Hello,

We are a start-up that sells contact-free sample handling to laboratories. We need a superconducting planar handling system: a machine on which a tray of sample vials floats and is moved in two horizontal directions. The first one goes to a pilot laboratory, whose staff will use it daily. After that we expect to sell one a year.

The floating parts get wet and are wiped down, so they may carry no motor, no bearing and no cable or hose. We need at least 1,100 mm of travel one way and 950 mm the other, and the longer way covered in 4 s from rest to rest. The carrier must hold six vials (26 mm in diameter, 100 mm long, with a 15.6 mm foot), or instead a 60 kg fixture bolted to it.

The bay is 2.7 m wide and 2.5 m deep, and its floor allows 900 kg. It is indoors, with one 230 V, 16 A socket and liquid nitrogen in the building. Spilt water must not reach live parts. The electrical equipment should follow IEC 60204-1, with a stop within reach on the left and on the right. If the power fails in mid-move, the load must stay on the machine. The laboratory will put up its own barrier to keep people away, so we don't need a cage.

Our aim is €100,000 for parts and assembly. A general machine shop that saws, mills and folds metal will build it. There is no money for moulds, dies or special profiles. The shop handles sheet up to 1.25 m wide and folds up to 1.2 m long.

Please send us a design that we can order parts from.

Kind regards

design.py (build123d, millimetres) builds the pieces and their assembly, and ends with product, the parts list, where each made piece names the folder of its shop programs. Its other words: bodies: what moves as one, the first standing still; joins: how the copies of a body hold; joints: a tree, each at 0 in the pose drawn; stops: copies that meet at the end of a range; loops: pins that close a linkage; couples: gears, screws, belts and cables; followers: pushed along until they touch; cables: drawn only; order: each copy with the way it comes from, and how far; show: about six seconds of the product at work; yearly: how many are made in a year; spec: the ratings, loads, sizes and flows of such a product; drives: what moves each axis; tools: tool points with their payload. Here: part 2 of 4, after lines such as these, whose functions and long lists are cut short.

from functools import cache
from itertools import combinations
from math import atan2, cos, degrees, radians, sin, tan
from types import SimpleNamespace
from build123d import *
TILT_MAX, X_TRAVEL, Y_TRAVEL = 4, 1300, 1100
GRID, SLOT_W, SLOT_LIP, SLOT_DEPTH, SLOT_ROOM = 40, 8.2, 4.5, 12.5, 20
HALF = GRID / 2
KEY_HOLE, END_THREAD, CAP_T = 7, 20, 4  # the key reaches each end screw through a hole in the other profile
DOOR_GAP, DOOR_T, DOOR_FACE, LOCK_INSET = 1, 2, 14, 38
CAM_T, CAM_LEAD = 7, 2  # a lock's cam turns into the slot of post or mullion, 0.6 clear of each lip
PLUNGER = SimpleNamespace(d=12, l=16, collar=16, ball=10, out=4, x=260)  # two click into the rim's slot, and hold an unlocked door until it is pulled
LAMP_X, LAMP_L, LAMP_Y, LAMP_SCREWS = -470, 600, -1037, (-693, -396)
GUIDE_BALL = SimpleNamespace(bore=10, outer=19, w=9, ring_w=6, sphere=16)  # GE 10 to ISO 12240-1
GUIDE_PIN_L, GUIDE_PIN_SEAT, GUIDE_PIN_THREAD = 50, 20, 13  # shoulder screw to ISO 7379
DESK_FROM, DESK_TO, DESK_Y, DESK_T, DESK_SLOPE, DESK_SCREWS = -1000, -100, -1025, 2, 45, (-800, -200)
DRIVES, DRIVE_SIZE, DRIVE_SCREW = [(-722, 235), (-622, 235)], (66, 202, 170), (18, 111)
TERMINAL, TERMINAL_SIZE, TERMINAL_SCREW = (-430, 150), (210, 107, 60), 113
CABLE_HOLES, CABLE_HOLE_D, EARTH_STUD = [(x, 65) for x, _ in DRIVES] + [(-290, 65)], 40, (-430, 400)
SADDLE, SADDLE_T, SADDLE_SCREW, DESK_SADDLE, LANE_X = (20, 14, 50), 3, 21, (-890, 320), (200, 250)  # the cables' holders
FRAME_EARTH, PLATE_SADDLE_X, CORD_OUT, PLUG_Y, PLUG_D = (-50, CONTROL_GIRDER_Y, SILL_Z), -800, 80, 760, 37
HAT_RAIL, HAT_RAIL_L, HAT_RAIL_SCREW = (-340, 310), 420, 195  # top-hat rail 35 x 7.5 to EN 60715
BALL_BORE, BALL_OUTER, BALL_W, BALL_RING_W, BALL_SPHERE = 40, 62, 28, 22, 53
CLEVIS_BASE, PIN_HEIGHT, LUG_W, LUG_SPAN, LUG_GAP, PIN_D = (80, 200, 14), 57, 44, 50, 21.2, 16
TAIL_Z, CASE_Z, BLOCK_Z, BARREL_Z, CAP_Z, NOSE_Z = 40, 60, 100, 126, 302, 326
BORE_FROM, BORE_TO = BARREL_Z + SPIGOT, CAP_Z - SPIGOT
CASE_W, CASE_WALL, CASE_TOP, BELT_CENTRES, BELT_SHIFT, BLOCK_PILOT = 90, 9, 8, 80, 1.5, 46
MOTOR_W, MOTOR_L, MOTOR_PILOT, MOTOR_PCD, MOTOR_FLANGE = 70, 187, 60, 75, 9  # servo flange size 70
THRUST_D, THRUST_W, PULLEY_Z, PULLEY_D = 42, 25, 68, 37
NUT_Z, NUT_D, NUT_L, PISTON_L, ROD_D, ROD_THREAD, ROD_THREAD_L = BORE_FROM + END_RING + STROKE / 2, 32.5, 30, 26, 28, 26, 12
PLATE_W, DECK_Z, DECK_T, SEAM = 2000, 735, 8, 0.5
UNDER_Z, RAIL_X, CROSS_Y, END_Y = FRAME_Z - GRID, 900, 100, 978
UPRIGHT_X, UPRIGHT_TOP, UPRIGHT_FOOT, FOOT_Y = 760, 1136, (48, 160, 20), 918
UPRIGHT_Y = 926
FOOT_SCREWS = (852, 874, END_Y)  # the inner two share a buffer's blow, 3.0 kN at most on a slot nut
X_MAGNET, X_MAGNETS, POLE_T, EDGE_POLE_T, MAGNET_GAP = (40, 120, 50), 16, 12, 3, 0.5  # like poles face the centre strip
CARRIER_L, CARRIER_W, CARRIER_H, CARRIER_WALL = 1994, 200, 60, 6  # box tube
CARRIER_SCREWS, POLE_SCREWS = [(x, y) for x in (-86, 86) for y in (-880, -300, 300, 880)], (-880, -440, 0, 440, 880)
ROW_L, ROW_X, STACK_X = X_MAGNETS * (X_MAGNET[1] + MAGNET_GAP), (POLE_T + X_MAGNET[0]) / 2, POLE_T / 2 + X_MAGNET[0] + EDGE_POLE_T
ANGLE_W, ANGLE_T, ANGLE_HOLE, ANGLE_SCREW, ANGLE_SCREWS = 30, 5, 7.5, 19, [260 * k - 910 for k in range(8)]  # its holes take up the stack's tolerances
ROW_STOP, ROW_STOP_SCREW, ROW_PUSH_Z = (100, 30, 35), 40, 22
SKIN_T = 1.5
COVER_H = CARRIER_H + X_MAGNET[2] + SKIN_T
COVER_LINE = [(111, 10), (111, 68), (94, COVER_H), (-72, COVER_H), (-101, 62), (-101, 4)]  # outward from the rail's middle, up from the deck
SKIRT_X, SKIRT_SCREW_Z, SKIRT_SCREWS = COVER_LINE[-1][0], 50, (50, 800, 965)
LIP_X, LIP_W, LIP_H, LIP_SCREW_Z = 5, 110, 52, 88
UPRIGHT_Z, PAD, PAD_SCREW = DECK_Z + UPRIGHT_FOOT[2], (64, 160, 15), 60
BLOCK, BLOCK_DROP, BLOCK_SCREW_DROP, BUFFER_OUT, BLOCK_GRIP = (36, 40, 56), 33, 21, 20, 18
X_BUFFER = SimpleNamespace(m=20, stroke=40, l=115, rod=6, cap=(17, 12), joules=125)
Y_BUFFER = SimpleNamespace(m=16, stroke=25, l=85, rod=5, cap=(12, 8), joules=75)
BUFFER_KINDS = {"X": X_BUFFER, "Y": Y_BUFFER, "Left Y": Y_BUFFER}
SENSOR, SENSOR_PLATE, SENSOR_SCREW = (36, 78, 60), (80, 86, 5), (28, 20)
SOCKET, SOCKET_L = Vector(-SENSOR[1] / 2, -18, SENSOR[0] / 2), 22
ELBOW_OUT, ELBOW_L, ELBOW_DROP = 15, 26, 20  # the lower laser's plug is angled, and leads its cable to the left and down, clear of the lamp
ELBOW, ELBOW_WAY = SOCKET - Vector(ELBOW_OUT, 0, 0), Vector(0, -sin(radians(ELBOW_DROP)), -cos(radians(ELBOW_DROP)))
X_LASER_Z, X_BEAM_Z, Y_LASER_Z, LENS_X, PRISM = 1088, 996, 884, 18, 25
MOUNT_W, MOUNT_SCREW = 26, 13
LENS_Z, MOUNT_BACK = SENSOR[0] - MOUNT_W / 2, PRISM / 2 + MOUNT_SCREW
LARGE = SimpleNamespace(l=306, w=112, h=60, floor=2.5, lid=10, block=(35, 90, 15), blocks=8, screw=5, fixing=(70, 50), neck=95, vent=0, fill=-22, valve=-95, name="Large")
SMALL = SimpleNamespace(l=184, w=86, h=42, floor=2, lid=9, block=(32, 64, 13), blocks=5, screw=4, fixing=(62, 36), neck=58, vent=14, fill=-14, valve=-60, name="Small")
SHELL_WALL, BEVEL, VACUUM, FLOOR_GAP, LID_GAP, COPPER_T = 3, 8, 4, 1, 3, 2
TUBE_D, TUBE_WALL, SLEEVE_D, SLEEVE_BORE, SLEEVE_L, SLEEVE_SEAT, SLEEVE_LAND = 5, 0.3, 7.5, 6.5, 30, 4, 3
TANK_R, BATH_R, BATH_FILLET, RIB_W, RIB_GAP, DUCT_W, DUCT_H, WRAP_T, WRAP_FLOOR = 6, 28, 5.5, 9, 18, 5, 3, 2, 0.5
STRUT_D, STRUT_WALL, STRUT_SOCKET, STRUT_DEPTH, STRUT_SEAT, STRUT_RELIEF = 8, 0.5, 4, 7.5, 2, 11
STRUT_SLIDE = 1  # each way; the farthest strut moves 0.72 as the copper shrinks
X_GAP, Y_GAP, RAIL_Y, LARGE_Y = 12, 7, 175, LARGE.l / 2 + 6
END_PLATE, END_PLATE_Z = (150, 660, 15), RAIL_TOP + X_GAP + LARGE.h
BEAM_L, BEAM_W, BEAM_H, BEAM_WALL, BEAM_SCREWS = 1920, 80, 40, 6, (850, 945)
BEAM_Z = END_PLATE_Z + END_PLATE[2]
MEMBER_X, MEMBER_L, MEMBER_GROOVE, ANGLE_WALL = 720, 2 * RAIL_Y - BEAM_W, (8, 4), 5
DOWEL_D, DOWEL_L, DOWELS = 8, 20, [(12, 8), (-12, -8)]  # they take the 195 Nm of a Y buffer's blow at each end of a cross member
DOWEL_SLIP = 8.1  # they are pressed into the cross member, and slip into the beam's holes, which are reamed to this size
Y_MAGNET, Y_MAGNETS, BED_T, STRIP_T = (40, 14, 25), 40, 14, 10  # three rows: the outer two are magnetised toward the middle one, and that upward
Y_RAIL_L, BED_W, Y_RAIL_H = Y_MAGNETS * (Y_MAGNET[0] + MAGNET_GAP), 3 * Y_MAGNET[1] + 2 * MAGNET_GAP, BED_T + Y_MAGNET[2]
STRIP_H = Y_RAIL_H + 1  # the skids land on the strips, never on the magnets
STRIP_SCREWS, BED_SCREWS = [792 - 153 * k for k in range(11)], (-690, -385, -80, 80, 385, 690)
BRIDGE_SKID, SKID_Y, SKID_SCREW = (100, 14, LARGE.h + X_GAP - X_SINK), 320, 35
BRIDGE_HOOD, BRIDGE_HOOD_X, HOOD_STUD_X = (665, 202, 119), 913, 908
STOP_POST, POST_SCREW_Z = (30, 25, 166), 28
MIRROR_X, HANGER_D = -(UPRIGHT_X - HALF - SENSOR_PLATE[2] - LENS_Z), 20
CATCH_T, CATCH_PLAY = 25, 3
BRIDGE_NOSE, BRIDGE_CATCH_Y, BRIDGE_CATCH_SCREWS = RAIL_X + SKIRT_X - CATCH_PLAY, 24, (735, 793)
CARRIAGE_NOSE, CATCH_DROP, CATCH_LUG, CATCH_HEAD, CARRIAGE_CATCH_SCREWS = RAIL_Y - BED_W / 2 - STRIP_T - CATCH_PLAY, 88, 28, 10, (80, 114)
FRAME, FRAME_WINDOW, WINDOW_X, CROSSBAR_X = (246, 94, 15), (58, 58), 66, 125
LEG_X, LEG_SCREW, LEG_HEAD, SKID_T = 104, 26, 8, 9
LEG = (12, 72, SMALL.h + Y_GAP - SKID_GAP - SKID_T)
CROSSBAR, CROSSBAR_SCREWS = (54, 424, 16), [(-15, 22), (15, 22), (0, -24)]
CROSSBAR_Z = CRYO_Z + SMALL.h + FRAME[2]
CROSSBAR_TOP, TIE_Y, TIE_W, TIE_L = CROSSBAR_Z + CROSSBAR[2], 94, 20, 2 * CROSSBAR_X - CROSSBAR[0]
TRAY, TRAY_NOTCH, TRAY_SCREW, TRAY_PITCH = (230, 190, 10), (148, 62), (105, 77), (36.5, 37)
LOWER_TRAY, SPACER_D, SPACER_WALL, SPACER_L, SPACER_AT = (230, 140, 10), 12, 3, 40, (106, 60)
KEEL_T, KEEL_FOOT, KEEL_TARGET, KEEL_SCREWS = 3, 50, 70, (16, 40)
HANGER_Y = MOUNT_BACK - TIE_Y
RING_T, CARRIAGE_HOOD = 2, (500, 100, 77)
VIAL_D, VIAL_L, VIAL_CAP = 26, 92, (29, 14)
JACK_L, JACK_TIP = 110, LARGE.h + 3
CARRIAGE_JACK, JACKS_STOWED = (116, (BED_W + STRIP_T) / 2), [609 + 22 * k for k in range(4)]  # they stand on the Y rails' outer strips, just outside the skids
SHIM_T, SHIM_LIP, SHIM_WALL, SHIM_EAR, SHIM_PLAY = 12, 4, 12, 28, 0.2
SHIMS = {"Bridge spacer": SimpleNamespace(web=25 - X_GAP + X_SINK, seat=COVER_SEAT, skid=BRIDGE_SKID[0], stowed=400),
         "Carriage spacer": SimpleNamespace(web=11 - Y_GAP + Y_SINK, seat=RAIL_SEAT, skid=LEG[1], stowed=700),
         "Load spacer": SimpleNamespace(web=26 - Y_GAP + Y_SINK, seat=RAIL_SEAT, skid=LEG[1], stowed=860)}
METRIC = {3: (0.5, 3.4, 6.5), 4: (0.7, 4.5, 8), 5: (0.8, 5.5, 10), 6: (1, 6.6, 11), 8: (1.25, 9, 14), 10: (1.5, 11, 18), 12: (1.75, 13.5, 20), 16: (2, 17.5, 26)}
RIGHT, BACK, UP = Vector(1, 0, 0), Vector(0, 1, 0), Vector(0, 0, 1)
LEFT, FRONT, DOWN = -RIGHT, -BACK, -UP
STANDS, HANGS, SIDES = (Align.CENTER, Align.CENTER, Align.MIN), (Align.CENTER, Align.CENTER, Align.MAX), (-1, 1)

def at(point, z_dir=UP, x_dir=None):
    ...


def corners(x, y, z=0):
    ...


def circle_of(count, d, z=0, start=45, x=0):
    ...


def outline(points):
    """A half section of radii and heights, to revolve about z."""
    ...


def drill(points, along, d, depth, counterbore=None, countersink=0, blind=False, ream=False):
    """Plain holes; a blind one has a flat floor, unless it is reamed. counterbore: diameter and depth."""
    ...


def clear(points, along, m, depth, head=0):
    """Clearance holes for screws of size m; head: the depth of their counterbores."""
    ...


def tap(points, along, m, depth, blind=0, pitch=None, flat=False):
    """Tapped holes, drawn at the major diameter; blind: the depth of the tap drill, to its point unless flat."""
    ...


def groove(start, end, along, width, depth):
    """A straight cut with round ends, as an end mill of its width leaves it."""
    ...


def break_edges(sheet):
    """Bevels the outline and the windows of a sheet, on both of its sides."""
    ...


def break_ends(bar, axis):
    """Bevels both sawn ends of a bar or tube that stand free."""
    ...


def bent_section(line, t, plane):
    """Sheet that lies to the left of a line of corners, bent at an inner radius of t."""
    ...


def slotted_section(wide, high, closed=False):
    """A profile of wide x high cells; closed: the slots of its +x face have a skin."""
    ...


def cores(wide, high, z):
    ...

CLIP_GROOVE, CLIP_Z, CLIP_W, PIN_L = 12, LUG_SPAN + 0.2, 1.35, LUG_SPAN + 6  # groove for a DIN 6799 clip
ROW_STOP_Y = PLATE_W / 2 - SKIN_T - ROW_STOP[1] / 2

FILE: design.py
def make_rail_carrier():  # its inner wall backs the cover's skirt
    wall, high = CARRIER_WALL, CARRIER_H
    with BuildPart() as carrier:
        with BuildSketch(Plane.XZ):
            with Locations((SKIRT_X + SKIN_T + CARRIER_W / 2, high / 2)):
                Rectangle(CARRIER_W, high)
                Rectangle(CARRIER_W - 2 * wall, high - 2 * wall, mode=Mode.SUBTRACT)
        extrude(amount=CARRIER_L / 2, both=True)
        break_ends(carrier, Axis.Y)
        clear([(x, y, 0) for x, y in CARRIER_SCREWS], UP, 8, wall)
        drill([(x, y, high) for x, y in CARRIER_SCREWS], DOWN, METRIC[8][2], wall)
        clear([(0, y, high) for y in POLE_SCREWS], DOWN, 6, wall)
        drill([(0, y, 0) for y in POLE_SCREWS], UP, METRIC[6][2], wall)
        tap([(s * (STACK_X + ANGLE_SCREW), y, high) for s in SIDES for y in ANGLE_SCREWS], DOWN, 6, wall)
        clear(corners(ROW_STOP_SCREW, ROW_STOP_Y, high), DOWN, 8, wall)
        drill(corners(ROW_STOP_SCREW, ROW_STOP_Y), UP, METRIC[8][2], wall)
        tap([(SKIRT_X + SKIN_T, s * y, SKIRT_SCREW_Z) for s in SIDES for y in SKIRT_SCREWS], RIGHT, 5, wall)
    return carrier.part


def make_centre_pole():  # gathers the flux of both magnet rows
    with BuildPart() as pole:
        Box(POLE_T, ROW_L, X_MAGNET[2], align=STANDS)
        tap([(0, y, 0) for y in POLE_SCREWS], UP, 6, 16, blind=19)
    return pole.part


def make_edge_pole():
    with BuildPart() as pole:
        Box(EDGE_POLE_T, ROW_L, X_MAGNET[2], align=STANDS)
    return pole.part


def make_rail_cheek():  # a stock angle along z, pushed against the edge pole and then screwed down
    with BuildPart() as cheek:
        with BuildSketch():
            Rectangle(ANGLE_W, ANGLE_T, align=Align.MIN)
            Rectangle(ANGLE_T, ANGLE_W, align=Align.MIN)
        extrude(amount=ROW_L / 2, both=True)
        drill([(ANGLE_SCREW, ANGLE_T, z) for z in ANGLE_SCREWS], FRONT, ANGLE_HOLE, ANGLE_T)
    return cheek.part


def make_row_stop():  # its set screws hold the magnets, which push each other apart with 0.7 kN a row
    thick = ROW_STOP[1]
    with BuildPart() as stop:
        Box(*ROW_STOP, align=STANDS)
        tap([(s * ROW_STOP_SCREW, 0, 0) for s in SIDES], UP, 8, 17, blind=20)
        tap([(s * ROW_X, thick / 2, ROW_PUSH_Z) for s in SIDES], FRONT, 8, thick)
        tap([(0, thick / 2, LIP_SCREW_Z - CARRIER_H)], FRONT, 5, 11, blind=14)
    return stop.part


def rail_cover(mirrored):
    """From the seam in the middle of the rail to its +y end, where a lip is folded down."""
    top, end = COVER_H, PLATE_W / 2
    with BuildPart() as cover:
        extrude(bent_section(COVER_LINE, SKIN_T, Plane.XZ.offset(-SEAM)), end - 4 * SKIN_T - SEAM, dir=BACK)
        extrude(bent_section([(end, top - LIP_H), (end, top), (end - 20, top)], SKIN_T, Plane.YZ.offset(LIP_X)), LIP_W / 2, both=True)
        clear([(SKIRT_X, y, SKIRT_SCREW_Z) for y in SKIRT_SCREWS], RIGHT, 5, SKIN_T)
        clear([(0, end, LIP_SCREW_Z)], FRONT, 5, SKIN_T)
        if mirrored:
            mirror(about=Plane.XZ, mode=Mode.REPLACE)
        break_edges(cover)
    return cover.part


def make_rail_cover_a():
    return rail_cover(False)


def make_rail_cover_b():
    return rail_cover(True)


def make_upright():
    with BuildPart() as upright:
        extrude(slotted_section(1, 2), UPRIGHT_TOP - UPRIGHT_Z)
        tap(cores(1, 2, 0), UP, 8, END_THREAD + 5)
    return upright.part


FOOT_GRIP, PAD_GRIP = 10, 9


def make_upright_foot():
    """Drawn from the middle of its upright; +y points to the plate's edge."""
    high = UPRIGHT_FOOT[2]
    with BuildPart() as foot:
        with Locations((0, FOOT_Y - UPRIGHT_Y)):
            Box(*UPRIGHT_FOOT, align=STANDS)
        clear([(0, y - UPRIGHT_Y, high) for y in FOOT_SCREWS], DOWN, 8, high, head=high - FOOT_GRIP)
        clear(cores(1, 2, 0), UP, 8, high, head=high - FOOT_GRIP)
    return foot.part


def make_spacer_pad():
    with BuildPart() as pad:
        Box(*PAD, align=STANDS)
        clear([(0, s * PAD_SCREW, PAD[2]) for s in SIDES], DOWN, 6, PAD[2], head=PAD[2] - PAD_GRIP)
    return pad.part


def make_buffer_block():
    """Its back lies on z = 0, with a tongue in the upright's slot; y is up, from the buffer's axis."""
    thick = BLOCK[0]
    with BuildPart() as block:
        with Locations((0, -BLOCK_DROP, 0)):
            Box(BLOCK[1], BLOCK[2], thick, align=(Align.CENTER, Align.MIN, Align.MIN))
        with Locations((0, 5, 0)):
            Box(SLOT_W - 0.2, 26, 4, align=HANGS)
        clear([(0, -BLOCK_SCREW_DROP, thick)], DOWN, 8, thick, head=thick - BLOCK_GRIP)
        tap([(BLOCK[1] / 2, 0, BUFFER_OUT)], LEFT, X_BUFFER.m, BLOCK[1], pitch=1.5)
    return block.part


SENSOR_PLATE_SCREW = SENSOR[2] / 2 - SENSOR_PLATE[1] + 12


def sensor_plate(high, more=()):
    """Drawn from the middle of its sensor."""
    with BuildPart() as plate:
        with BuildSketch():
            with Locations((0, (SENSOR[2] - high) / 2)):
                RectangleRounded(SENSOR_PLATE[0], high, 3)
        extrude(amount=SENSOR_PLATE[2])
        clear([(s * HALF, SENSOR_PLATE_SCREW, SENSOR_PLATE[2]) for s in SIDES], DOWN, 6, SENSOR_PLATE[2])
        tap([(*p, SENSOR_PLATE[2]) for p in [*[(s * SENSOR_SCREW[0], -SENSOR_SCREW[1]) for s in SIDES], *more]], DOWN, 4, SENSOR_PLATE[2])
    return plate.part


def make_sensor_plate():
    return sensor_plate(SENSOR_PLATE[1])


def make_mirror_plate():  # behind the upright
    return sensor_plate(X_LASER_Z - X_BEAM_Z + SENSOR[2] / 2 + 15, [(MOUNT_BACK - LENS_X, X_BEAM_Z - X_LASER_Z)])


# ================================================================ cryostats, drawn from the middle of their underside
def bevelled(length, width, bevel):
    with BuildSketch() as section:
        Rectangle(length, width)
        chamfer(section.vertices(), bevel)
    return section.sketch


def tank_size(c):
    return c.l - 2 * (SHELL_WALL + VACUUM), c.w - 2 * (SHELL_WALL + VACUUM), c.h - c.lid - LID_GAP - COPPER_T - FLOOR_GAP - c.floor


def tank_section(c, wrap=0):
    with BuildSketch() as section:
        RectangleRounded(*[v + 2 * wrap for v in tank_size(c)[:2]], TANK_R + wrap)
    return section.sketch


def struts(c, z=0):
    """They stand in the tank's solid corners."""
    return corners(*[v / 2 - TANK_R for v in tank_size(c)[:2]], z)


def necks(c, z):
    return [(c.neck, y, z) for y in (c.fill, c.vent)]


def vacuum_shell(c):
    with BuildPart() as shell:
        extrude(bevelled(c.l, c.w, BEVEL), c.h - c.lid)
        with BuildSketch(Plane.XY.offset(c.floor)):
            RectangleRounded(c.l - 2 * SHELL_WALL, c.w - 2 * SHELL_WALL, 12)
        extrude(amount=c.h, mode=Mode.SUBTRACT)
    return shell.part


def shell_lid(c):
    """The struts' slots point at the necks: they hold the tank every way, yet let it shrink toward its necks."""
    slots = [Location((x, y), degrees(atan2(y - (c.fill + c.vent) / 2, x - c.neck))) for x, y, _ in struts(c)]
    with BuildPart() as lid:
        extrude(bevelled(c.l, c.w, BEVEL), c.lid)
        drill(necks(c, c.lid), DOWN, SLEEVE_BORE, c.lid, counterbore=(SLEEVE_D + 0.1, SLEEVE_SEAT))
        with BuildSketch():
            with Locations(*slots):
                SlotCenterToCenter(2 * STRUT_SLIDE, STRUT_D + 0.1)
        extrude(amount=STRUT_DEPTH, mode=Mode.SUBTRACT)
        with Locations(*struts(c)):
            Cylinder(STRUT_RELIEF / 2, STRUT_DEPTH - STRUT_SEAT, align=STANDS, mode=Mode.SUBTRACT)  # lengthens the way for heat
        tap(corners(*c.fixing, c.lid), DOWN, c.screw, c.lid - 2.4, blind=c.lid - 1, flat=True)
        tap([(c.valve, 0, c.lid)], DOWN, 10, c.lid, pitch=1)
    return lid.part


def bath_section(c):
    """A rib from each end ties lid and floor against the vacuum round them."""
    length, width = [v - 2 * (COPPER_T + BATH_FILLET) for v in tank_size(c)[:2]]
    with BuildSketch() as bath:
        RectangleRounded(length, width, BATH_R - BATH_FILLET)
        with Locations(*[(s * (length + RIB_GAP - 2 * BATH_FILLET) / 2, c.vent) for s in SIDES]):
            RectangleRounded(length, RIB_W + 2 * BATH_FILLET, BATH_FILLET + 1, mode=Mode.SUBTRACT)
        offset(amount=BATH_FILLET)
    return bath.sketch


def nitrogen_tank(c):
    """The blocks are bonded in the pocket under the bath. The vent draws through a duct from the middle, where no slope raises the level."""
    high = tank_size(c)[2]
    with BuildPart() as tank:
        extrude(tank_section(c), high)
        with BuildSketch():
            RectangleRounded(c.blocks * (c.block[0] + MAGNET_GAP) + 3, c.block[1] + 3.5, 4.5)
        extrude(amount=c.block[2], mode=Mode.SUBTRACT)
        extrude(Plane.XY.offset(c.block[2] + COPPER_T) * bath_section(c), high, dir=UP, mode=Mode.SUBTRACT)
        groove((RIB_GAP / 2 - DUCT_W / 2, c.vent, high), (c.neck, c.vent, high), DOWN, DUCT_W, DUCT_H)
        drill(struts(c, high), DOWN, STRUT_D + 0.1, STRUT_SOCKET, blind=True)
    return tank.part


def tank_lid(c):
    with BuildPart() as lid:
        extrude(tank_section(c), COPPER_T)
        drill(necks(c, COPPER_T), DOWN, TUBE_D + 0.1, COPPER_T, ream=True)
        drill(struts(c, COPPER_T), DOWN, STRUT_D + 0.1, COPPER_T, ream=True)
    return lid.part


def tube(d, wall, length):
    with BuildPart() as piece:
        with BuildSketch():
            Circle(d / 2)
            Circle(d / 2 - wall, mode=Mode.SUBTRACT)
        extrude(amount=length)
    return piece.part


def neck_tube(c):
    return tube(TUBE_D, TUBE_WALL, COPPER_T + LID_GAP + c.lid - SLEEVE_SEAT + SLEEVE_L)


def make_neck_sleeve():
    """It carries the vacuum up to the neck tube's mouth, so that the thin tube is free for its whole length."""
    bore, land, step = SLEEVE_BORE / 2, (TUBE_D + 0.1) / 2, SLEEVE_L - SLEEVE_LAND
    with BuildPart() as sleeve:
        revolve(outline([(bore, 0), (SLEEVE_D / 2, 0), (SLEEVE_D / 2, SLEEVE_L), (land, SLEEVE_L), (land, step + 0.6 * (bore - land)), (bore, step)]), Axis.Z)
    return sleeve.part


def make_large_shell():
    return vacuum_shell(LARGE)


def make_large_lid():
    return shell_lid(LARGE)


def make_large_tank():
    return nitrogen_tank(LARGE)


def make_large_tank_lid():
    return tank_lid(LARGE)


def make_large_neck_tube():
    return neck_tube(LARGE)


def make_small_shell():
    return vacuum_shell(SMALL)


def make_small_lid():
    return shell_lid(SMALL)


def make_small_tank():
    return nitrogen_tank(SMALL)


def make_small_tank_lid():
    return tank_lid(SMALL)


def make_small_neck_tube():
    return neck_tube(SMALL)


def make_cold_strut():
    return tube(STRUT_D, STRUT_WALL, STRUT_SOCKET + COPPER_T + LID_GAP + STRUT_DEPTH)


# ================================================================ bridge
def make_bridge_beam():
    """Along x, about its middle; its +y wall faces the other beam."""
    top, side = BEAM_H / 2, BEAM_W / 2
    both = lambda xs: [s * x for s in SIDES for x in xs]
    with BuildPart() as beam:
        with BuildSketch(Plane.YZ):
            Rectangle(BEAM_W, BEAM_H)
            Rectangle(BEAM_W - 2 * BEAM_WALL, BEAM_H - 2 * BEAM_WALL, mode=Mode.SUBTRACT)
        extrude(amount=BEAM_L / 2, both=True)
        clear([(x, 0, top) for x in BED_SCREWS], DOWN, 6, BEAM_WALL)
        drill([(x, 0, -top) for x in BED_SCREWS], UP, METRIC[6][2], BEAM_WALL)
        clear([(x, 0, -top) for x in both(BEAM_SCREWS)], UP, 8, BEAM_WALL)
        drill([(x, 0, top) for x in both(BEAM_SCREWS)], DOWN, METRIC[8][2], BEAM_WALL)
        clear([(x, side, 0) for x in both([MEMBER_X])], FRONT, 6, BEAM_WALL)
        drill([(x, -side, 0) for x in both([MEMBER_X, MEMBER_X + GRID])], BACK, METRIC[6][2], BEAM_WALL)
        tap([(x, side, 0) for x in both([MEMBER_X - GRID, MEMBER_X + GRID])], FRONT, 6, BEAM_WALL)
        drill([(s * (MEMBER_X + x), side, z) for s in SIDES for x, z in DOWELS], FRONT, DOWEL_SLIP, BEAM_WALL, ream=True)
        clear([(x, BRIDGE_CATCH_Y, -top) for x in both(BRIDGE_CATCH_SCREWS)], UP, 8, BEAM_WALL)
        drill([(x, BRIDGE_CATCH_Y, top) for x in both(BRIDGE_CATCH_SCREWS)], DOWN, METRIC[8][2], BEAM_WALL)
        tap([(x, 0, top) for x in both([HOOD_STUD_X])], DOWN, 6, BEAM_WALL)
    return beam.part


def make_bridge_catch():
    """Drawn from the beam's underside, x from the bridge's middle and y up. Its nose faces the X rail's skirt, below the screw heads."""
    inner, outer, neck, drop = 712, 808, BRIDGE_NOSE - 6, 175
    with BuildPart() as catch:
        with BuildSketch() as plan:
            Polygon((inner, 0), (inner, -20), (BRIDGE_NOSE - 18, -drop), (BRIDGE_NOSE, -drop), (BRIDGE_NOSE, 19 - drop), (neck, 25 - drop), (outer, -20), (outer, 0), align=None)
            fillet(plan.vertices().sort_by_distance((neck, 25 - drop))[0], 6.5)
        extrude(amount=CATCH_T / 2, both=True)
        tap([(x, 0, 0) for x in BRIDGE_CATCH_SCREWS], FRONT, 8, 31, blind=35)
    return catch.part


def cross_member(left):
    """Solid bar, since it takes a buffer's blow. Along z; x points outward and y up."""
    end = MEMBER_L / 2
    with BuildPart() as member:
        Box(GRID, GRID, MEMBER_L)
        groove(*[(-HALF, 0, s * (end - GRID)) for s in SIDES], RIGHT, *MEMBER_GROOVE)
        for s in SIDES:
            tap([(0, 0, s * end)], DOWN * s, 6, 16, blind=19)
            drill([(x, y, s * end) for x, y in DOWELS], DOWN * s, DOWEL_D, DOWEL_L - BEAM_WALL + 2, blind=True, ream=True)
            tap([(s * HALF, 0, t * (end - HALF)) for t in SIDES], LEFT * s, 6, 11, blind=13)
        tap([(HALF, POST_SCREW_Z - HALF, 0)], LEFT, 12, 24, blind=28)
        if left:
            tap([(-MEMBER_X - MIRROR_X, -HALF, HANGER_Y)], BACK, 4, 9, blind=11)
    return member.part


def make_left_cross_member():
    return cross_member(True)


def make_right_cross_member():
    return cross_member(False)


def make_end_plate():  # carries two large cryostats
    thick = END_PLATE[2]
    with BuildPart() as plate:
        with BuildSketch():
            RectangleRounded(*END_PLATE[:2], 8)
            with Locations(*[(0, s * (LARGE_Y + y)) for s in SIDES for y in (LARGE.neck, LARGE.valve)]):
                RectangleRounded(64, 36, 10, mode=Mode.SUBTRACT)
        extrude(amount=thick)
        clear([(x, s * LARGE_Y + y, thick) for s in SIDES for y, x, _ in corners(*LARGE.fixing)], DOWN, LARGE.screw, thick)
        clear(corners(SKID_SCREW, SKID_Y, thick), DOWN, 6, thick)
        tap([(x - RAIL_X, s * RAIL_Y, thick) for s in SIDES for x in BEAM_SCREWS], DOWN, 8, thick)
        tap([(0, 0, thick)], DOWN, 8, thick)  # for the jack screw
    return plate.part


def make_bridge_skid():  # the warm bridge settles on these
    with BuildPart() as skid:
        Box(*BRIDGE_SKID, align=HANGS)
        tap([(s * SKID_SCREW, 0, 0) for s in SIDES], DOWN, 6, 17, blind=21)
    return skid.part


def make_rail_bed():
    with BuildPart() as bed:
        Box(Y_RAIL_L, BED_W, BED_T, align=STANDS)
        clear([(x, -BED_W / 2, BED_T / 2) for x in STRIP_SCREWS], BACK, 5, BED_W)
        tap([(x, 0, 0) for x in BED_SCREWS], UP, 6, BED_T)
    return bed.part


def make_inner_strip():
    with BuildPart() as strip:
        Box(Y_RAIL_L, STRIP_T, STRIP_H, align=STANDS)
        break_ends(strip, Axis.X)
        drill([(x, -STRIP_T / 2, BED_T / 2) for x in STRIP_SCREWS], BACK, METRIC[5][1], STRIP_T, countersink=11.2)
    return strip.part


def make_outer_strip():
    with BuildPart() as strip:
        Box(Y_RAIL_L, STRIP_T, STRIP_H, align=STANDS)
        break_ends(strip, Axis.X)
        tap([(x, -STRIP_T / 2, BED_T / 2) for x in STRIP_SCREWS], BACK, 5, STRIP_T)
    return strip.part


def hood(size, pitch, notch, stud_y):
    """A folded box, drawn from its top; two notches in the -y wall pass the bars that it is screwed to."""
    (length, width, high), t = size, SKIN_T
    with BuildPart() as box:
        for span, other, plane in ((width, length, Plane.YZ), (length, width, Plane.XZ)):
            line = [(span / 2, -high), (span / 2, 0), (-span / 2, 0), (-span / 2, -high)]
            extrude(bent_section(line, t, plane), other / 2 - 2 * t, both=True)
            with BuildSketch(*[plane.rotated((0, 0, 90)).offset(s * (span - t) / 2) for s in SIDES]):
                with Locations((0, -high)):
                    Rectangle(other - 2 * t - 0.4, high - 4 * t, align=(Align.CENTER, Align.MIN))  # the walls meet corner to corner
            extrude(amount=t / 2, both=True)
        with Locations(*[(s * pitch / 2, -width / 2, 0) for s in SIDES]):
            Box(notch, 4 * t + 1, high, align=HANGS, mode=Mode.SUBTRACT)
        clear([(s * pitch / 2, stud_y, 0) for s in SIDES], DOWN, 6, t)
        break_edges(box)
    return box.part


def make_bridge_hood():
    return hood(BRIDGE_HOOD, 2 * RAIL_Y, BEAM_W + 2, HOOD_STUD_X - BRIDGE_HOOD_X)


BUFFER_Z = CROSSBAR_Z + CROSSBAR[2] / 2


def make_stop_post():  # a buffer's blow takes it to 215 MPa and pulls 16 kN on its screw
    with BuildPart() as post:
        Box(*STOP_POST, align=STANDS)
        clear([(STOP_POST[0] / 2, 0, POST_SCREW_Z)], LEFT, 12, STOP_POST[0])
        tap([(STOP_POST[0] / 2, 0, BUFFER_Z - BEAM_Z)], LEFT, Y_BUFFER.m, STOP_POST[0], pitch=1.5)
    return post.part


HANGER_L = BEAM_Z - Y_LASER_Z - MOUNT_W / 2


def make_mirror_hanger():  # under the left cross member
    with BuildPart() as hanger:
        Cylinder(HANGER_D / 2, HANGER_L, align=HANGS)
        clear([(0, 0, 0)], DOWN, 4, HANGER_L)
    return hanger.part


# ================================================================ carriage
FRAME_HEAD = 4


def make_cryostat_frame():
    thick = FRAME[2]
    with BuildPart() as frame:
        with BuildSketch():
            RectangleRounded(*FRAME[:2], 2)
            with GridLocations(2 * WINDOW_X, 0, 2, 1):
                RectangleRounded(*FRAME_WINDOW, 6.5, mode=Mode.SUBTRACT)
        extrude(amount=thick)
        clear(corners(*SMALL.fixing, thick), DOWN, SMALL.screw, thick, head=FRAME_HEAD)
        clear(corners(LEG_X, LEG_SCREW, thick), DOWN, 4, thick, head=LEG_HEAD)
        tap([(x, y, thick) for x, y in CROSSBAR_SCREWS], DOWN, 5, thick)
        tap([(s * CARRIAGE_JACK[0], CARRIAGE_JACK[1], thick) for s in SIDES], DOWN, 8, thick)  # for a jack screw, at whichever end lies outward
    return frame.part


def make_frame_leg():
    with BuildPart() as leg:
        Box(*LEG, align=HANGS)
        clear([(0, s * LEG_SCREW, 0) for s in SIDES], DOWN, 4, LEG[2])
    return leg.part


def make_carriage_skid():
    with BuildPart() as skid:
        Box(*LEG[:2], SKID_T, align=HANGS)
        tap([(0, s * LEG_SCREW, 0) for s in SIDES], DOWN, 4, SKID_T)
    return skid.part


BAR_HEAD = 6


def make_crossbar():
    """Its +x face looks outward. The two bars bear the rated load, screwed on in place of the tray, which only holds vials."""
    thick = CROSSBAR[2]
    with BuildPart() as bar:
        extrude(bevelled(*CROSSBAR[:2], 6), thick)
        clear([(x, s * (RAIL_Y + y), thick) for s in SIDES for x, y in CROSSBAR_SCREWS], DOWN, 5, thick, head=BAR_HEAD)
        clear([(CROSSBAR[0] / 2, s * TIE_Y, thick / 2) for s in SIDES], LEFT, 5, CROSSBAR[0], head=BAR_HEAD)
        tap([(0, s * RAIL_Y, thick) for s in SIDES], DOWN, 6, thick)
        tap([(TRAY_SCREW[0] - CROSSBAR_X, s * TRAY_SCREW[1], thick) for s in SIDES], DOWN, 4, thick)
        tap([(SPACER_AT[0] - CROSSBAR_X, s * SPACER_AT[1], thick) for s in SIDES], DOWN, 5, thick)
        tap([(0, s * y, 0) for s in SIDES for y in CARRIAGE_CATCH_SCREWS], UP, 8, thick - 3.5, blind=thick - 1.5, flat=True)
    return bar.part


def make_carriage_catch():
    """Drawn from the crossbar's underside, x from the carriage's middle and y up. Its nose reaches under a cryostat, toward the Y rail's inner strip."""
    short, long = CARRIAGE_CATCH_SCREWS
    inner, outer, nose = short - 8, long + 12, 20 - CATCH_DROP
    knees = [(short + 12, -CATCH_LUG), (outer, nose)]
    with BuildPart() as catch:
        with BuildSketch() as plan:
            Polygon((inner, 0), (inner, -CATCH_LUG), knees[0], (long - 12, -CATCH_DROP), (CARRIAGE_NOSE, -CATCH_DROP), (CARRIAGE_NOSE, nose), knees[1], (outer, 0), align=None)
            fillet([plan.vertices().sort_by_distance(p)[0] for p in knees], 4.5)
        extrude(amount=CATCH_T / 2, both=True)
        clear([(short, -CATCH_LUG, 0)], BACK, 8, CATCH_LUG)
        drill([(long, -CATCH_DROP, 0)], BACK, METRIC[8][1], CATCH_DROP, counterbore=(17, CATCH_HEAD))
    return catch.part


def make_tie_bar():
    with BuildPart() as bar:
        Box(TIE_L, TIE_W, CROSSBAR[2], align=STANDS)
        for s in SIDES:
            tap([(s * TIE_L / 2, 0, CROSSBAR[2] / 2)], LEFT * s, 5, 14, blind=17)
        tap([(x, 0, 0) for x in KEEL_SCREWS], UP, 5, 9, blind=11)  # either bar can take the keel
    return bar.part


def make_keel():  # the Y laser's matt white target, which keeps the spot up to 1.6 degrees off; drawn from the tie bar's underside
    drop = Y_LASER_Z - CROSSBAR_Z
    with BuildPart() as keel:
        extrude(bent_section([(KEEL_FOOT, 0), (0, 0), (0, drop)], KEEL_T, Plane.XZ), TIE_W / 2, both=True)
        with BuildSketch(Plane.YZ):
            with Locations((0, drop)):
                RectangleRounded(KEEL_TARGET, KEEL_TARGET, 5)
        extrude(amount=KEEL_T)
        clear([(x, 0, 0) for x in KEEL_SCREWS], DOWN, 5, KEEL_T)
    return keel.part


def make_tray():
    with BuildPart() as tray:
        with BuildSketch() as plan:
            Rectangle(*TRAY[:2])
            with GridLocations(0, TRAY[1], 1, 2):
                Rectangle(TRAY_NOTCH[0], TRAY[1] - 2 * TRAY_NOTCH[1], mode=Mode.SUBTRACT)
            fillet(plan.vertices(), 8)
            with GridLocations(TRAY_PITCH[0], 2 * TRAY_PITCH[1], 5, 2):
                Circle((VIAL_D + 1) / 2, mode=Mode.SUBTRACT)
            with GridLocations(TRAY_PITCH[0], 0, 5, 1):
                Circle(23 / 2, mode=Mode.SUBTRACT)
        extrude(amount=TRAY[2])
        clear(corners(*TRAY_SCREW, TRAY[2]), DOWN, 4, TRAY[2])
    return tray.part


def make_lower_tray():
    with BuildPart() as tray:
        with BuildSketch():
            RectangleRounded(*LOWER_TRAY[:2], 8)
            with GridLocations(*TRAY_PITCH, 5, 3):
                Circle(16 / 2, mode=Mode.SUBTRACT)
        extrude(amount=-LOWER_TRAY[2])
        clear(corners(*SPACER_AT), DOWN, 5, LOWER_TRAY[2])
    return tray.part


def make_tray_spacer():
    return tube(SPACER_D, SPACER_WALL, SPACER_L)


def make_carriage_hood():
    return hood(CARRIAGE_HOOD, 2 * CROSSBAR_X, CROSSBAR[0] + 2, 0)

# ================================================================ cooling spacers
def cooling_spacer(shim):
    """It stands across a rail, y up: its lower lips centre it on the rail, its upper ones the skid. Drawn from the hole in its grip."""
    left, right = shim.seat
    middle = SHIM_EAR / 2 - left
    with BuildPart() as spacer:
        with BuildSketch():
            with Locations((-SHIM_EAR / 2, 0)):
                RectangleRounded(SHIM_EAR + right - left + SHIM_WALL, shim.web + 2 * SHIM_LIP, 2, align=(Align.MIN, Align.CENTER))
            with Locations((middle + (left + right) / 2, -shim.web / 2)):
                Rectangle(right - left + 2 * SHIM_PLAY, SHIM_LIP, align=(Align.CENTER, Align.MAX), mode=Mode.SUBTRACT)
            with Locations((middle, shim.web / 2)):
                Rectangle(shim.skid + 2 * SHIM_PLAY, SHIM_LIP, align=(Align.CENTER, Align.MIN), mode=Mode.SUBTRACT)
        extrude(amount=SHIM_T)
        clear([(0, 0, SHIM_T)], DOWN, 6, SHIM_T)
    return spacer.part


def make_bridge_spacer():
    return cooling_spacer(SHIMS["Bridge spacer"])


def make_carriage_spacer():
    return cooling_spacer(SHIMS["Carriage spacer"])


def make_load_spacer():
    return cooling_spacer(SHIMS["Load spacer"])


# ================================================================ bought: fasteners
def turned(points, socket=None):
    """A round part from its half section; socket: across flats, top and depth of a hexagon."""
    with BuildPart() as piece:
        revolve(outline(points), Axis.Z)
        if socket:
            with BuildSketch(Plane.XY.offset(socket[1])):
                RegularPolygon(socket[0] / 2, 6, major_radius=False)
            extrude(amount=-socket[2], mode=Mode.SUBTRACT)
    return piece.part


def shank(m, length):
    return [(0, -length), (m / 2 - 0.5, -length), (m / 2, 0.5 - length)]


@cache
def make_cap_screw(m, length):
    head, key = {3: (5.5, 2.5), 4: (7, 3), 5: (8.5, 4), 6: (10, 5), 8: (13, 6), 10: (16, 8), 12: (18, 10)}[m]
    return turned([*shank(m, length), (m / 2, 0), (head / 2, 0), (head / 2, 0.9 * m), (0.45 * head, m), (0, m)], (key, m, 0.55 * m))


@cache
def make_button_screw(m, length):
    head, key, high = {4: (7.6, 2.5, 2.2), 5: (9.5, 3, 2.75), 6: (10.5, 4, 3.3), 8: (14, 5, 4.4)}[m]
    return turned([*shank(m, length), (m / 2, 0), (head / 2, 0), (head / 2, 0.15 * high), (0.42 * head, 0.55 * high), (0.24 * head, high), (0, high)], (key, high, 0.6 * high))


@cache
def make_countersunk_screw(m, length):
    return turned([*shank(m, length), (m / 2, -0.62 * m), (1.12 * m, 0), (0, 0)], ({5: 3, 8: 5}[m], 0, 0.4 * m))


@cache
def make_set_screw(m, length):
    return turned([*shank(m, length), (m / 2, 0), (0, 0)], (m / 2, 0, m / 2))


@cache
def make_thin_nut(m):
    flats, high = {4: (7, 2), 8: (13, 4), 12: (18, 6), 16: (24, 8), 20: (30, 10)}[m]
    with BuildPart() as nut:
        with BuildSketch():
            RegularPolygon(flats / 2, 6, major_radius=False)
            Circle(m / 2, mode=Mode.SUBTRACT)
        extrude(amount=high)
    return nut.part


def make_dowel():
    r = DOWEL_D / 2
    return turned([(0, 0), (r - 0.8, 0), (r, 0.8), (r, DOWEL_L - 0.8), (r - 0.8, DOWEL_L), (0, DOWEL_L)])


def make_jack_screw():
    with BuildPart() as screw:
        revolve(outline([*shank(8, JACK_L), (4, 0), (0, 0)]), Axis.Z)
        with BuildSketch():
            RegularPolygon(13 / 2, 6, major_radius=False)
        extrude(amount=5.3)
    return screw.part


@cache
def make_dome_nut():
    with BuildPart() as nut:
        with BuildSketch():
            RegularPolygon(5, 6, major_radius=False)
        extrude(amount=4.8)
        revolve(outline([(0, 0), (4.75, 0), (4.75, 7.25), (4.1, 9.6), (2.4, 11.4), (0, 12)]), Axis.Z)
        Cylinder(3, 7.2, align=STANDS, mode=Mode.SUBTRACT)
    return nut.part


@cache
def make_flange_nut():
    with BuildPart() as nut:
        with BuildSketch():
            RegularPolygon(4, 6, major_radius=False)
        extrude(amount=5)
        Cylinder(11.8 / 2, 1, align=STANDS)
        Hole(5 / 2)
    return nut.part


@cache
def make_clinch_nut():
    return turned([(2, -0.9), (2.7, -0.9), (2.7, 0), (3.95, 0), (3.95, 2), (2, 2)])


NUT_NECK, NUT_FLOOR = 2, SLOT_DEPTH - 0.5


@cache
def make_slot_nut(m):
    """Drawn from the profile's face; x runs along the slot."""
    with BuildPart() as nut:
        with BuildSketch(Plane.YZ):
            half = [(3.9, -NUT_NECK), (3.9, -SLOT_LIP), (8, -SLOT_LIP), (8, -8), (4.6, -NUT_FLOOR)]
            Polygon(*half, *[(-y, z) for y, z in reversed(half)], align=None)
        extrude(amount=10, both=True)
        Cylinder(m / 2, SLOT_DEPTH, align=HANGS, mode=Mode.SUBTRACT)
    return nut.part


@cache
def make_e_clip():
    with BuildPart() as clip:
        with BuildSketch():
            Circle(23 / 2)
            Circle(CLIP_GROOVE / 2, mode=Mode.SUBTRACT)
            Polygon((0, 0), (12, -9), (12, 9), align=None, mode=Mode.SUBTRACT)
            Rectangle(12, 10.2, align=(Align.MIN, Align.CENTER), mode=Mode.SUBTRACT)
        extrude(amount=1.3)
    return clip.part


@cache
def make_ring(bore, outside, length):
    return tube(outside, (outside - bore) / 2, length)


@cache
def make_block(x, y, z):
    with BuildPart() as block:
        Box(x, y, z, align=STANDS)
    return block.part


# ================================================================ bought: cabinet fittings
@cache
def make_profile_cap(wide):
    with BuildPart() as cap:
        with BuildSketch():
            RectangleRounded(wide * GRID, 2 * GRID, 3)
        extrude(amount=CAP_T)
        chamfer(cap.edges().group_by(Axis.Z)[-1], 1)
        with Locations(*cores(wide, 2, 0)):
            Cylinder(6.89 / 2, 8, align=HANGS)  # the pegs have crush ribs 0.3 proud
        with Locations(cores(wide, 2, CAP_T)[-1]):
            Cylinder(4, 1, align=HANGS, mode=Mode.SUBTRACT)
    return cap.part


@cache
def make_levelling_foot():
    return turned([(0, 0), (38, 0), (38, 10), (16, 20), (11, 22), (11, 34), (8, 34), (8, 125), (0, 125)])


LOCK_NECK = DOOR_FACE - CAM_T / 2  # the cam sits on the lock's shoulder, clear of its nut and in line with the slot


@cache
def make_door_lock():
    with BuildPart() as lock:
        revolve(outline([(0, -4), (11, -4), (14, -1.5), (14, 0), (8, 0), (8, LOCK_NECK), (0, LOCK_NECK)]), Axis.Z)
        with Locations((0, 0, LOCK_NECK)):
            Box(7, 7, CAM_T - 0.5, align=STANDS)
        with Locations((0, 0, 4)):
            Cylinder(5 / 2, 20, align=STANDS, mode=Mode.SUBTRACT)
        with Locations((0, 0, -4)):
            Cylinder(7, 3, align=STANDS, mode=Mode.SUBTRACT)
            Box(3, 10, 6, align=STANDS, mode=Mode.SUBTRACT)
    return lock.part


@cache
def make_lock_cam():
    with BuildPart() as cam:
        with BuildSketch():
            with Locations((18, 0)):
                RectangleRounded(58, 20, 6)
            Rectangle(7.1, 7.1, mode=Mode.SUBTRACT)
        extrude(amount=CAM_T)
        chamfer([edge for face in cam.faces().filter_by(Axis.Z) for edge in face.outer_wire().edges()], CAM_LEAD)  # leads it into the slot
    return cam.part


def make_ball_plunger():
    p = PLUNGER
    with BuildPart() as plunger:
        Cylinder(p.d / 2, p.l - 1, align=HANGS)
        Cylinder(p.collar / 2, 1, align=STANDS)
        with Locations((0, 0, p.out - p.ball / 2)):
            Sphere(p.ball / 2)
    return plunger.part


def make_lamp():
    with BuildPart() as lamp:
        Box(LAMP_L, 18, 14, align=HANGS)
        chamfer(lamp.edges().filter_by(Axis.X).group_by(Axis.Z)[0], 4)
        with Locations(*[(x - LAMP_X, 0, 0) for x in LAMP_SCREWS]):
            Cylinder(2, 8, align=HANGS, mode=Mode.SUBTRACT)
    return lamp.part


def make_stop_button():
    return turned([(0, -20), (11, -20), (11, 0), (15, 0), (15, 8), (11, 8), (11, 16), (20, 18), (20, 25), (12, 30), (0, 31)])


def make_reset_button():
    return turned([(0, -20), (11, -20), (11, 0), (15, 0), (15, 10), (11, 10), (11, 12), (0, 12)])


def make_switch_knob():
    with BuildPart() as knob:
        Box(48, 48, 8, align=STANDS)
        Cylinder(17, 14, align=STANDS)
        Box(10, 40, 28, align=STANDS)
        Cylinder(11, 20, align=HANGS)
    return knob.part


@cache
def make_contact_block():
    with BuildPart() as block:
        Box(40, 44, 44, align=HANGS)
        Cylinder(11, 20, align=HANGS, mode=Mode.SUBTRACT)
    return block.part


def make_gland():
    with BuildPart() as gland:
        with BuildSketch():
            RegularPolygon(19 / 2, 6, major_radius=False)
        extrude(amount=3.5)
        revolve(outline([(0, -8), (8, -8), (8, 0), (7.6, 0), (7.6, 5.5), (10.6, 5.5), (10.6, 19), (7.6, 25), (0, 25)]), Axis.Z)
        Hole(4.5)
    return gland.part


def make_mains_plug():
    """Drawn from the cord's end."""
    with BuildPart() as plug:
        revolve(outline([(0, 0), (6, 0), (8, 20), (PLUG_D / 2, 42), (PLUG_D / 2, 64), (0, 64)]), Axis.Z)
        with Locations((0, 0, 64)):
            with GridLocations(19, 0, 2, 1):
                Cylinder(4.8 / 2, 19, align=STANDS)  # CEE 7/7
    return plug.part


@cache
def make_grommet():
    bore, neck, lip = CABLE_HOLE_D / 2 - 4, CABLE_HOLE_D / 2, CABLE_HOLE_D / 2 + 2
    return turned([(bore, 2), (lip, 2), (lip, 0), (neck, 0), (neck, -DESK_T), (lip, -DESK_T), (neck, -DESK_T - 2), (bore, -DESK_T - 2)])


@cache
def make_cable_saddle():
    """The cables pass along y; its foot points to -x."""
    w, length, high = SADDLE
    with BuildPart() as saddle:
        Box(w + 2 * SADDLE_T, length, high + SADDLE_T, align=STANDS)
        fillet(saddle.edges().filter_by(Axis.Y).group_by(Axis.Z)[-1], 4)
        Box(SADDLE_SCREW + 7, length, SADDLE_T, align=(Align.MAX, Align.CENTER, Align.MIN))
        Box(w, length, high, align=STANDS, mode=Mode.SUBTRACT)
        with Locations((-SADDLE_SCREW, 0, SADDLE_T)):
            Hole(METRIC[4][1] / 2)
    return saddle.part


# ================================================================ bought: controls
DRIVE_BUS = (-20, -60)


@cache
def make_motor_controller():
    w, h, d = DRIVE_SIZE
    with BuildPart() as drive:
        Box(w, h, d, align=STANDS)
        Box(w - 16, 2 * DRIVE_SCREW[1] + 16, 2, align=STANDS)
        with Locations(*[(s * DRIVE_SCREW[0], s * DRIVE_SCREW[1], 2) for s in SIDES]):
            Hole(METRIC[4][1] / 2)
        with Locations(*[(DRIVE_BUS[0], DRIVE_BUS[1] + 45 * k, d) for k in range(3)]):
            Box(15, 34, 18, align=STANDS)  # bus, input and output plugs
        with Locations((12, 10, d)):
            Box(28, 40, 2, align=HANGS, mode=Mode.SUBTRACT)  # display
        with Locations(*[(0, s * h / 2, z) for s in SIDES for z in (70, 125)]):
            Box(18, 28, 40)  # motor and encoder plugs below, mains and 24 V above
        with Locations(*[(s * w / 2, 0, 10 + 8 * k) for s in SIDES for k in range(4)]):
            Box(10, h, 4, mode=Mode.SUBTRACT)  # heat sink
    return drive.part


def make_control_terminal():
    w, h, d = TERMINAL_SIZE
    with BuildPart() as terminal:
        Box(w, h, d, align=STANDS)
        Box(2 * TERMINAL_SCREW + 16, 40, 2, align=STANDS)
        with Locations(*[(s * TERMINAL_SCREW, 0, 2) for s in SIDES]):
            Hole(METRIC[4][1] / 2)
        with Locations((0, 0, d)):
            with GridLocations(50, 0, 5, 1):
                Box(2, h, 12, mode=Mode.SUBTRACT)  # four modules
            with GridLocations(50, 26, 4, 3):
                Cylinder(7, 12, align=STANDS)  # M12 plugs
    return terminal.part


def make_hat_rail():
    with BuildPart() as rail:
        with BuildSketch(Plane.YZ):
            half = [(13.5, 0), (13.5, 6.5), (17.5, 6.5), (17.5, 7.5), (12.5, 7.5), (12.5, 1)]
            Polygon(*half, *[(-y, z) for y, z in reversed(half)], align=None)
        extrude(amount=HAT_RAIL_L / 2, both=True)
        with GridLocations(2 * HAT_RAIL_SCREW, 0, 2, 1):
            Hole(METRIC[4][1] / 2)
    return rail.part


RAIL_UNITS = {"Breaker": (-150, 36, 86, 70), "Terminal block": (-90, 62, 60, 46), "Power supply": (0, 70, 124, 115), "Safety relay": (80, 23, 100, 112)}


def make_rail_unit(name):
    """Its foot hooks 0.6 under the rail's flanges."""
    _, w, h, d = RAIL_UNITS[name]
    with BuildPart() as unit:
        with Locations((0, 0, 3)):
            Box(w, h, d, align=STANDS)
        Box(w, 33.8, 7.5, align=STANDS, mode=Mode.SUBTRACT)
        with Locations((0, 0, 7)):
            Box(w, 35.1, 1, mode=Mode.SUBTRACT)
        with Locations(*[(0, s * h / 2, d + 3) for s in SIDES]):
            Box(w, 30, 36, mode=Mode.SUBTRACT)  # terminal ledges
    return unit.part


@cache
def make_laser(looks_down):
    """It lies on z = 0 and looks along +x, or down; y is up."""
    w, length, high = SENSOR
    with BuildPart() as sensor:
        Box(length, high, w, align=STANDS)
        chamfer(sensor.edges(), 1.5)
        with Locations(*[(s * SENSOR_SCREW[0], -SENSOR_SCREW[1], w) for s in SIDES]):
            Hole(METRIC[4][1] / 2)
        with Locations(Location((LENS_X, -high / 2, LENS_Z), 90) if looks_down else (length / 2, 0, LENS_Z)):
            Box(2, 36, 22, mode=Mode.SUBTRACT)  # lens window
        with Locations(*[at((x, high / 2, w / 2), BACK) for x in (14, 27)]):
            Cylinder(4, 3, mode=Mode.SUBTRACT)  # teach keys
        with Locations(at(SOCKET, LEFT)):
            Cylinder(7, SOCKET_L, align=STANDS)  # M12 plug
        if not looks_down:
            with Locations(at(ELBOW, ELBOW_WAY)):
                Cylinder(5, ELBOW_L, align=STANDS)
    return sensor.part


# ================================================================ bought: bearings and drives
def spherical_inner(bore, sphere, width, axis):
    with BuildPart() as ring:
        with Locations(at((0, 0, 0), axis)):
            Sphere(sphere / 2)
            Cylinder(sphere, width, mode=Mode.INTERSECT)
            Cylinder(bore / 2, width, mode=Mode.SUBTRACT)
    return ring.part


def make_ball_inner_ring():
    return spherical_inner(BALL_BORE, BALL_SPHERE, BALL_W, UP)


def spherical_outer(outside, sphere, width):
    with BuildPart() as ring:
        Cylinder(outside / 2, width)
        Sphere(sphere / 2 + 0.05, mode=Mode.SUBTRACT)
    return ring.part


def make_ball_outer_ring():
    return spherical_outer(BALL_OUTER, BALL_SPHERE, BALL_RING_W)


def make_guide_inner_ring():
    return spherical_inner(GUIDE_BALL.bore, GUIDE_BALL.sphere, GUIDE_BALL.w, UP)


def make_guide_outer_ring():
    return spherical_outer(GUIDE_BALL.outer + 0.02, GUIDE_BALL.sphere, GUIDE_BALL.ring_w)


EYE_SPHERE, EYE_REACH = 28.6, 66


@cache
def make_rod_end_ball():
    return spherical_inner(PIN_D, EYE_SPHERE, 21, RIGHT)


@cache
def make_rod_end():
    with BuildPart() as end:
        revolve(outline([(0, 15), (7, 15), (7, 22), (8, 26), (8, EYE_REACH), (0, EYE_REACH)]), Axis.Z)
        with Locations(at((0, 0, 0), RIGHT)):
            Cylinder(21, 15)
            Sphere(EYE_SPHERE / 2 + 0.05, mode=Mode.SUBTRACT)
    return end.part


MOTOR_PLUGS, ROTOR = (135, 168), [(0, -31), (5.5, -31), (5.5, 20), (18, 20), (18, 105), (5.5, 105), (5.5, 170), (0, 170)]


@cache
def make_servo_motor():
    """Stator, brake and encoder stand on the flange; the shaft points down."""
    with BuildPart() as motor:
        with BuildSketch():
            RectangleRounded(MOTOR_W, MOTOR_W, 6)
        extrude(amount=MOTOR_FLANGE)
        with Locations(*circle_of(4, MOTOR_PCD, MOTOR_FLANGE)):
            Hole(METRIC[5][1] / 2)
        for z, top, w in ((MOTOR_FLANGE, 115, MOTOR_W), (115, 152, MOTOR_W - 2), (152, MOTOR_L, MOTOR_W - 6)):
            extrude(Plane.XY.offset(z) * bevelled(w, w, w - 45), top - z)
        Cylinder((MOTOR_PILOT - 0.04) / 2, 2.5, align=HANGS)
        with Locations(*[at((30, 0, z), RIGHT) for z in MOTOR_PLUGS]):
            Cylinder(11, 45, align=STANDS)  # power and encoder plugs
        revolve(outline([(r + 0.05 * (r > 0), z + 0.05 * (1 if z > 100 else -1)) for r, z in ROTOR]), Axis.Z, mode=Mode.SUBTRACT)
    return motor.part


SET_SCREW_Z, KEY_Z, KEY_L, KEYS = PULLEY_Z + 20, PULLEY_Z + 13.5, 20, {10: (3, 1.8), 11: (4, 2.5)}  # by the shaft: DIN 6885 key and the depth of its way


@cache
def make_key(shaft):
    """Drawn from the shaft's axis; it lies along z, on the +y side."""
    w, sunk = KEYS[shaft]
    with BuildPart() as key:
        with BuildSketch(Plane.XZ.offset(sunk - shaft / 2)):
            SlotOverall(KEY_L, w, rotation=90)
        extrude(amount=-w)
    return key.part


@cache
def make_servo_rotor():
    with BuildPart() as rotor:
        revolve(outline(ROTOR), Axis.Z)
        with Locations((0, 0, KEY_Z - BLOCK_Z)):
            add(make_key(11), mode=Mode.SUBTRACT)
    return rotor.part


@cache
def make_pulley(bore, flanged):
    """24 teeth at 5 pitch; a set screw bears on its key."""
    rim, (w, sunk) = 20.5 if flanged else PULLEY_D / 2 - 1.5, KEYS[bore]
    with BuildPart() as pulley:
        revolve(outline([(bore / 2, 0), (rim, 0), (rim, 1), (PULLEY_D / 2, 1), (PULLEY_D / 2, 16.4), (rim, 16.4), (rim, 17.4), (12, 17.4), (12, 23), (bore / 2, 23)]), Axis.Z)
        with BuildSketch(Plane.XY.offset(1)):
            with PolarLocations(PULLEY_D / 2 - 0.5, 24):
                Circle(1.6)
        extrude(amount=15.4, mode=Mode.SUBTRACT)
        Box(w, bore / 2 - sunk + w + 0.2, 23, align=(Align.CENTER, Align.MIN, Align.MIN), mode=Mode.SUBTRACT)
        with Locations(at((0, 0, SET_SCREW_Z - PULLEY_Z), BACK)):
            Cylinder(2, 13, align=STANDS, mode=Mode.SUBTRACT)
    return pulley.part


@cache
def make_toothed_belt():
    with BuildPart() as belt:
        with BuildSketch():
            with Locations((BELT_CENTRES / 2, 0)):
                SlotCenterToCenter(BELT_CENTRES, PULLEY_D + 3.6)
                SlotCenterToCenter(BELT_CENTRES, PULLEY_D + 0.04, mode=Mode.SUBTRACT)
        extrude(amount=15)
    return belt.part


THRUST_Z = BORE_FROM - THRUST_W


@cache
def make_ball_screw():
    with BuildPart() as screw:
        revolve(outline([(0, PULLEY_Z), (5, PULLEY_Z), (5, THRUST_Z - 9), (6, THRUST_Z - 9), (6, BORE_FROM), (8, BORE_FROM), (8, BORE_TO - 9), (7, BORE_TO - 8), (0, BORE_TO - 8)]), Axis.Z)
        with Locations((0, 0, KEY_Z)):
            add(make_key(10), mode=Mode.SUBTRACT)
    return screw.part


@cache
def make_ball_nut():
    return turned([(8.05, 0), (NUT_D / 2, 0), (NUT_D / 2, NUT_L), (ROD_THREAD / 2, NUT_L), (ROD_THREAD / 2, NUT_L + ROD_THREAD_L), (8.05, NUT_L + ROD_THREAD_L)])


SWITCH_L = 45


@cache
def make_limit_switch():
    return turned([(0, 0), (4, 0), (4, 30), (5, 30), (5, SWITCH_L), (0, SWITCH_L)])


@cache
def make_shoulder_screw():
    r = (GUIDE_BALL.bore - 0.04) / 2
    return turned([*shank(8, GUIDE_PIN_THREAD), (4, 0), (r, 0), (r, GUIDE_PIN_L), (8, GUIDE_PIN_L), (8, GUIDE_PIN_L + 6.5), (7.5, GUIDE_PIN_L + 7), (0, GUIDE_PIN_L + 7)], (5, GUIDE_PIN_L + 7, 4))


# ================================================================ bought: fittings of the slides
def make_absorber(b):
    """Drawn from its nose."""
    r, bore, deep = b.m / 2, b.rod / 2 + 0.03, b.stroke + 20
    return turned([(bore, 0), (r, 0), (r, b.l - 6), (r - 2, b.l - 6), (r - 2, b.l), (0, b.l), (0, deep), (bore, deep)])


def make_absorber_rod(b):
    tip = -b.stroke - b.cap[1] / 2
    return turned([(0, tip), (b.rod / 2, tip), (b.rod / 2, 20), (0, 20)])


def make_absorber_cap(b):
    d, high = b.cap
    with BuildPart() as cap:
        with Locations((0, 0, -b.stroke)):
            Cylinder(d / 2, high, align=HANGS)
            fillet(cap.edges().sort_by(Axis.Z)[0], d / 3)
            Cylinder(b.rod / 2, high / 2, align=HANGS, mode=Mode.SUBTRACT)
    return cap.part


COLLAR_L = {"X": UPRIGHT_Y - GRID - X_TRAVEL / 2 - RAIL_Y - BEAM_W / 2, "Y": MEMBER_X + HALF - Y_TRAVEL / 2 - CROSSBAR_X - CROSSBAR[0] / 2}


def make_stop_collar(axis):
    """The slide meets it 0.5 before the rod is home; it stands on the block or post that holds the absorber."""
    b, length = BUFFER_KINDS[axis], COLLAR_L[axis]
    bore, outside = b.cap[0] / 2 + 0.5, b.m / 2 + 2.5
    return turned([(bore, 0), (outside, 0), (outside, length), (b.m / 2, length), (b.m / 2, b.cap[1]), (bore, b.cap[1])])


@cache
def make_angle_bracket():
    with BuildPart() as bracket:
        with BuildSketch():
            Polygon((0, 0), (GRID, 0), (GRID, 3), (3, GRID), (0, GRID), align=None)
        extrude(amount=HALF, both=True)
        with Locations((ANGLE_WALL, ANGLE_WALL, 0)):
            Box(GRID, GRID, GRID - 6, align=(Align.MIN, Align.MIN, Align.CENTER), mode=Mode.SUBTRACT)
        with Locations(at((HALF, 0, 0), BACK), at((0, HALF, 0), RIGHT)):
            Cylinder(METRIC[6][1] / 2, ANGLE_WALL, align=STANDS, mode=Mode.SUBTRACT)
        with BuildSketch():
            Polygon((29, 11), (11, 29), (9, 27), (27, 9), align=None)
        extrude(amount=HALF - 2.3, both=True, mode=Mode.SUBTRACT)  # takes the cap's barbs
    return bracket.part


@cache
def make_bracket_cap():
    with BuildPart() as cap:
        with BuildSketch():
            Polygon((GRID, 3), (GRID + 1, 4), (4, GRID + 1), (3, GRID), align=None)
        extrude(amount=HALF, both=True)
        with BuildSketch(Plane.XY.offset(HALF - 3.05), Plane.XY.offset(4.25 - HALF)):
            Polygon((30, 13), (13, 30), (10, 27), (27, 10), align=None)
        extrude(amount=-1.2)
        with BuildSketch(Plane.XY.offset(HALF - 2.5), Plane.XY.offset(3.05 - HALF)):
            Polygon((28.45, 11.45), (11.45, 28.45), (10, 27), (27, 10), align=None)
        extrude(amount=-0.55)
    return cap.part


@cache
def make_mirror_prism():
    with BuildPart() as prism:
        with BuildSketch():
            Polygon((-PRISM / 2, -PRISM / 2), (PRISM / 2, PRISM / 2), (-PRISM / 2, PRISM / 2), align=None)
        extrude(amount=PRISM)
    return prism.part


def make_mirror_mount():
    """The prism is glued on z = 0. Its +y side is screwed down; the platform rocks on a ball and two fine screws."""
    points = [(-8, 8), (8, -8)]
    with BuildPart() as mount:
        Box(PRISM, PRISM, 5, align=HANGS)
        with Locations((0, 0, -MOUNT_SCREW)):
            Box(MOUNT_W, MOUNT_W, 10)
            with Locations(*points, (8, 8)):
                Cylinder(2, 10, align=STANDS)
            with Locations(*points):
                Cylinder(3, 15, align=HANGS)
        with Locations(at((0, 0, -MOUNT_SCREW), BACK)):
            Cylinder(METRIC[4][1] / 2, MOUNT_W, mode=Mode.SUBTRACT)
    return mount.part


def make_insulation(c):
    """It covers the tank's sides and the blocks."""
    high = tank_size(c)[2] + COPPER_T
    with BuildPart() as wrap:
        extrude(Pos(Z=-WRAP_FLOOR) * tank_section(c, WRAP_T), high + WRAP_FLOOR)
        extrude(tank_section(c), high, mode=Mode.SUBTRACT)
    return wrap.part


def make_blanket(c):
    """It covers the tank's lid; the charcoal on its cold side keeps the vacuum."""
    with BuildPart() as blanket:
        extrude(tank_section(c, WRAP_T), WRAP_T)
        with Locations(*struts(c, WRAP_T), *necks(c, WRAP_T)):
            Hole(STRUT_D / 2 + 1)
    return blanket.part


@cache
def make_seal_off_valve():
    return turned([(0, -7), (5, -7), (5, 0), (8, 0), (8, 3), (7, 4), (0, 4)], (5, 4, 3))


@cache
def make_vial():
    r = VIAL_D / 2
    return turned([(0, -8), (3, -8), (7.8, -1), (7.8, 0), (r, 0), (r, VIAL_L), (r - 1, VIAL_L), (r - 1, 1.2), (0, 1.2)])
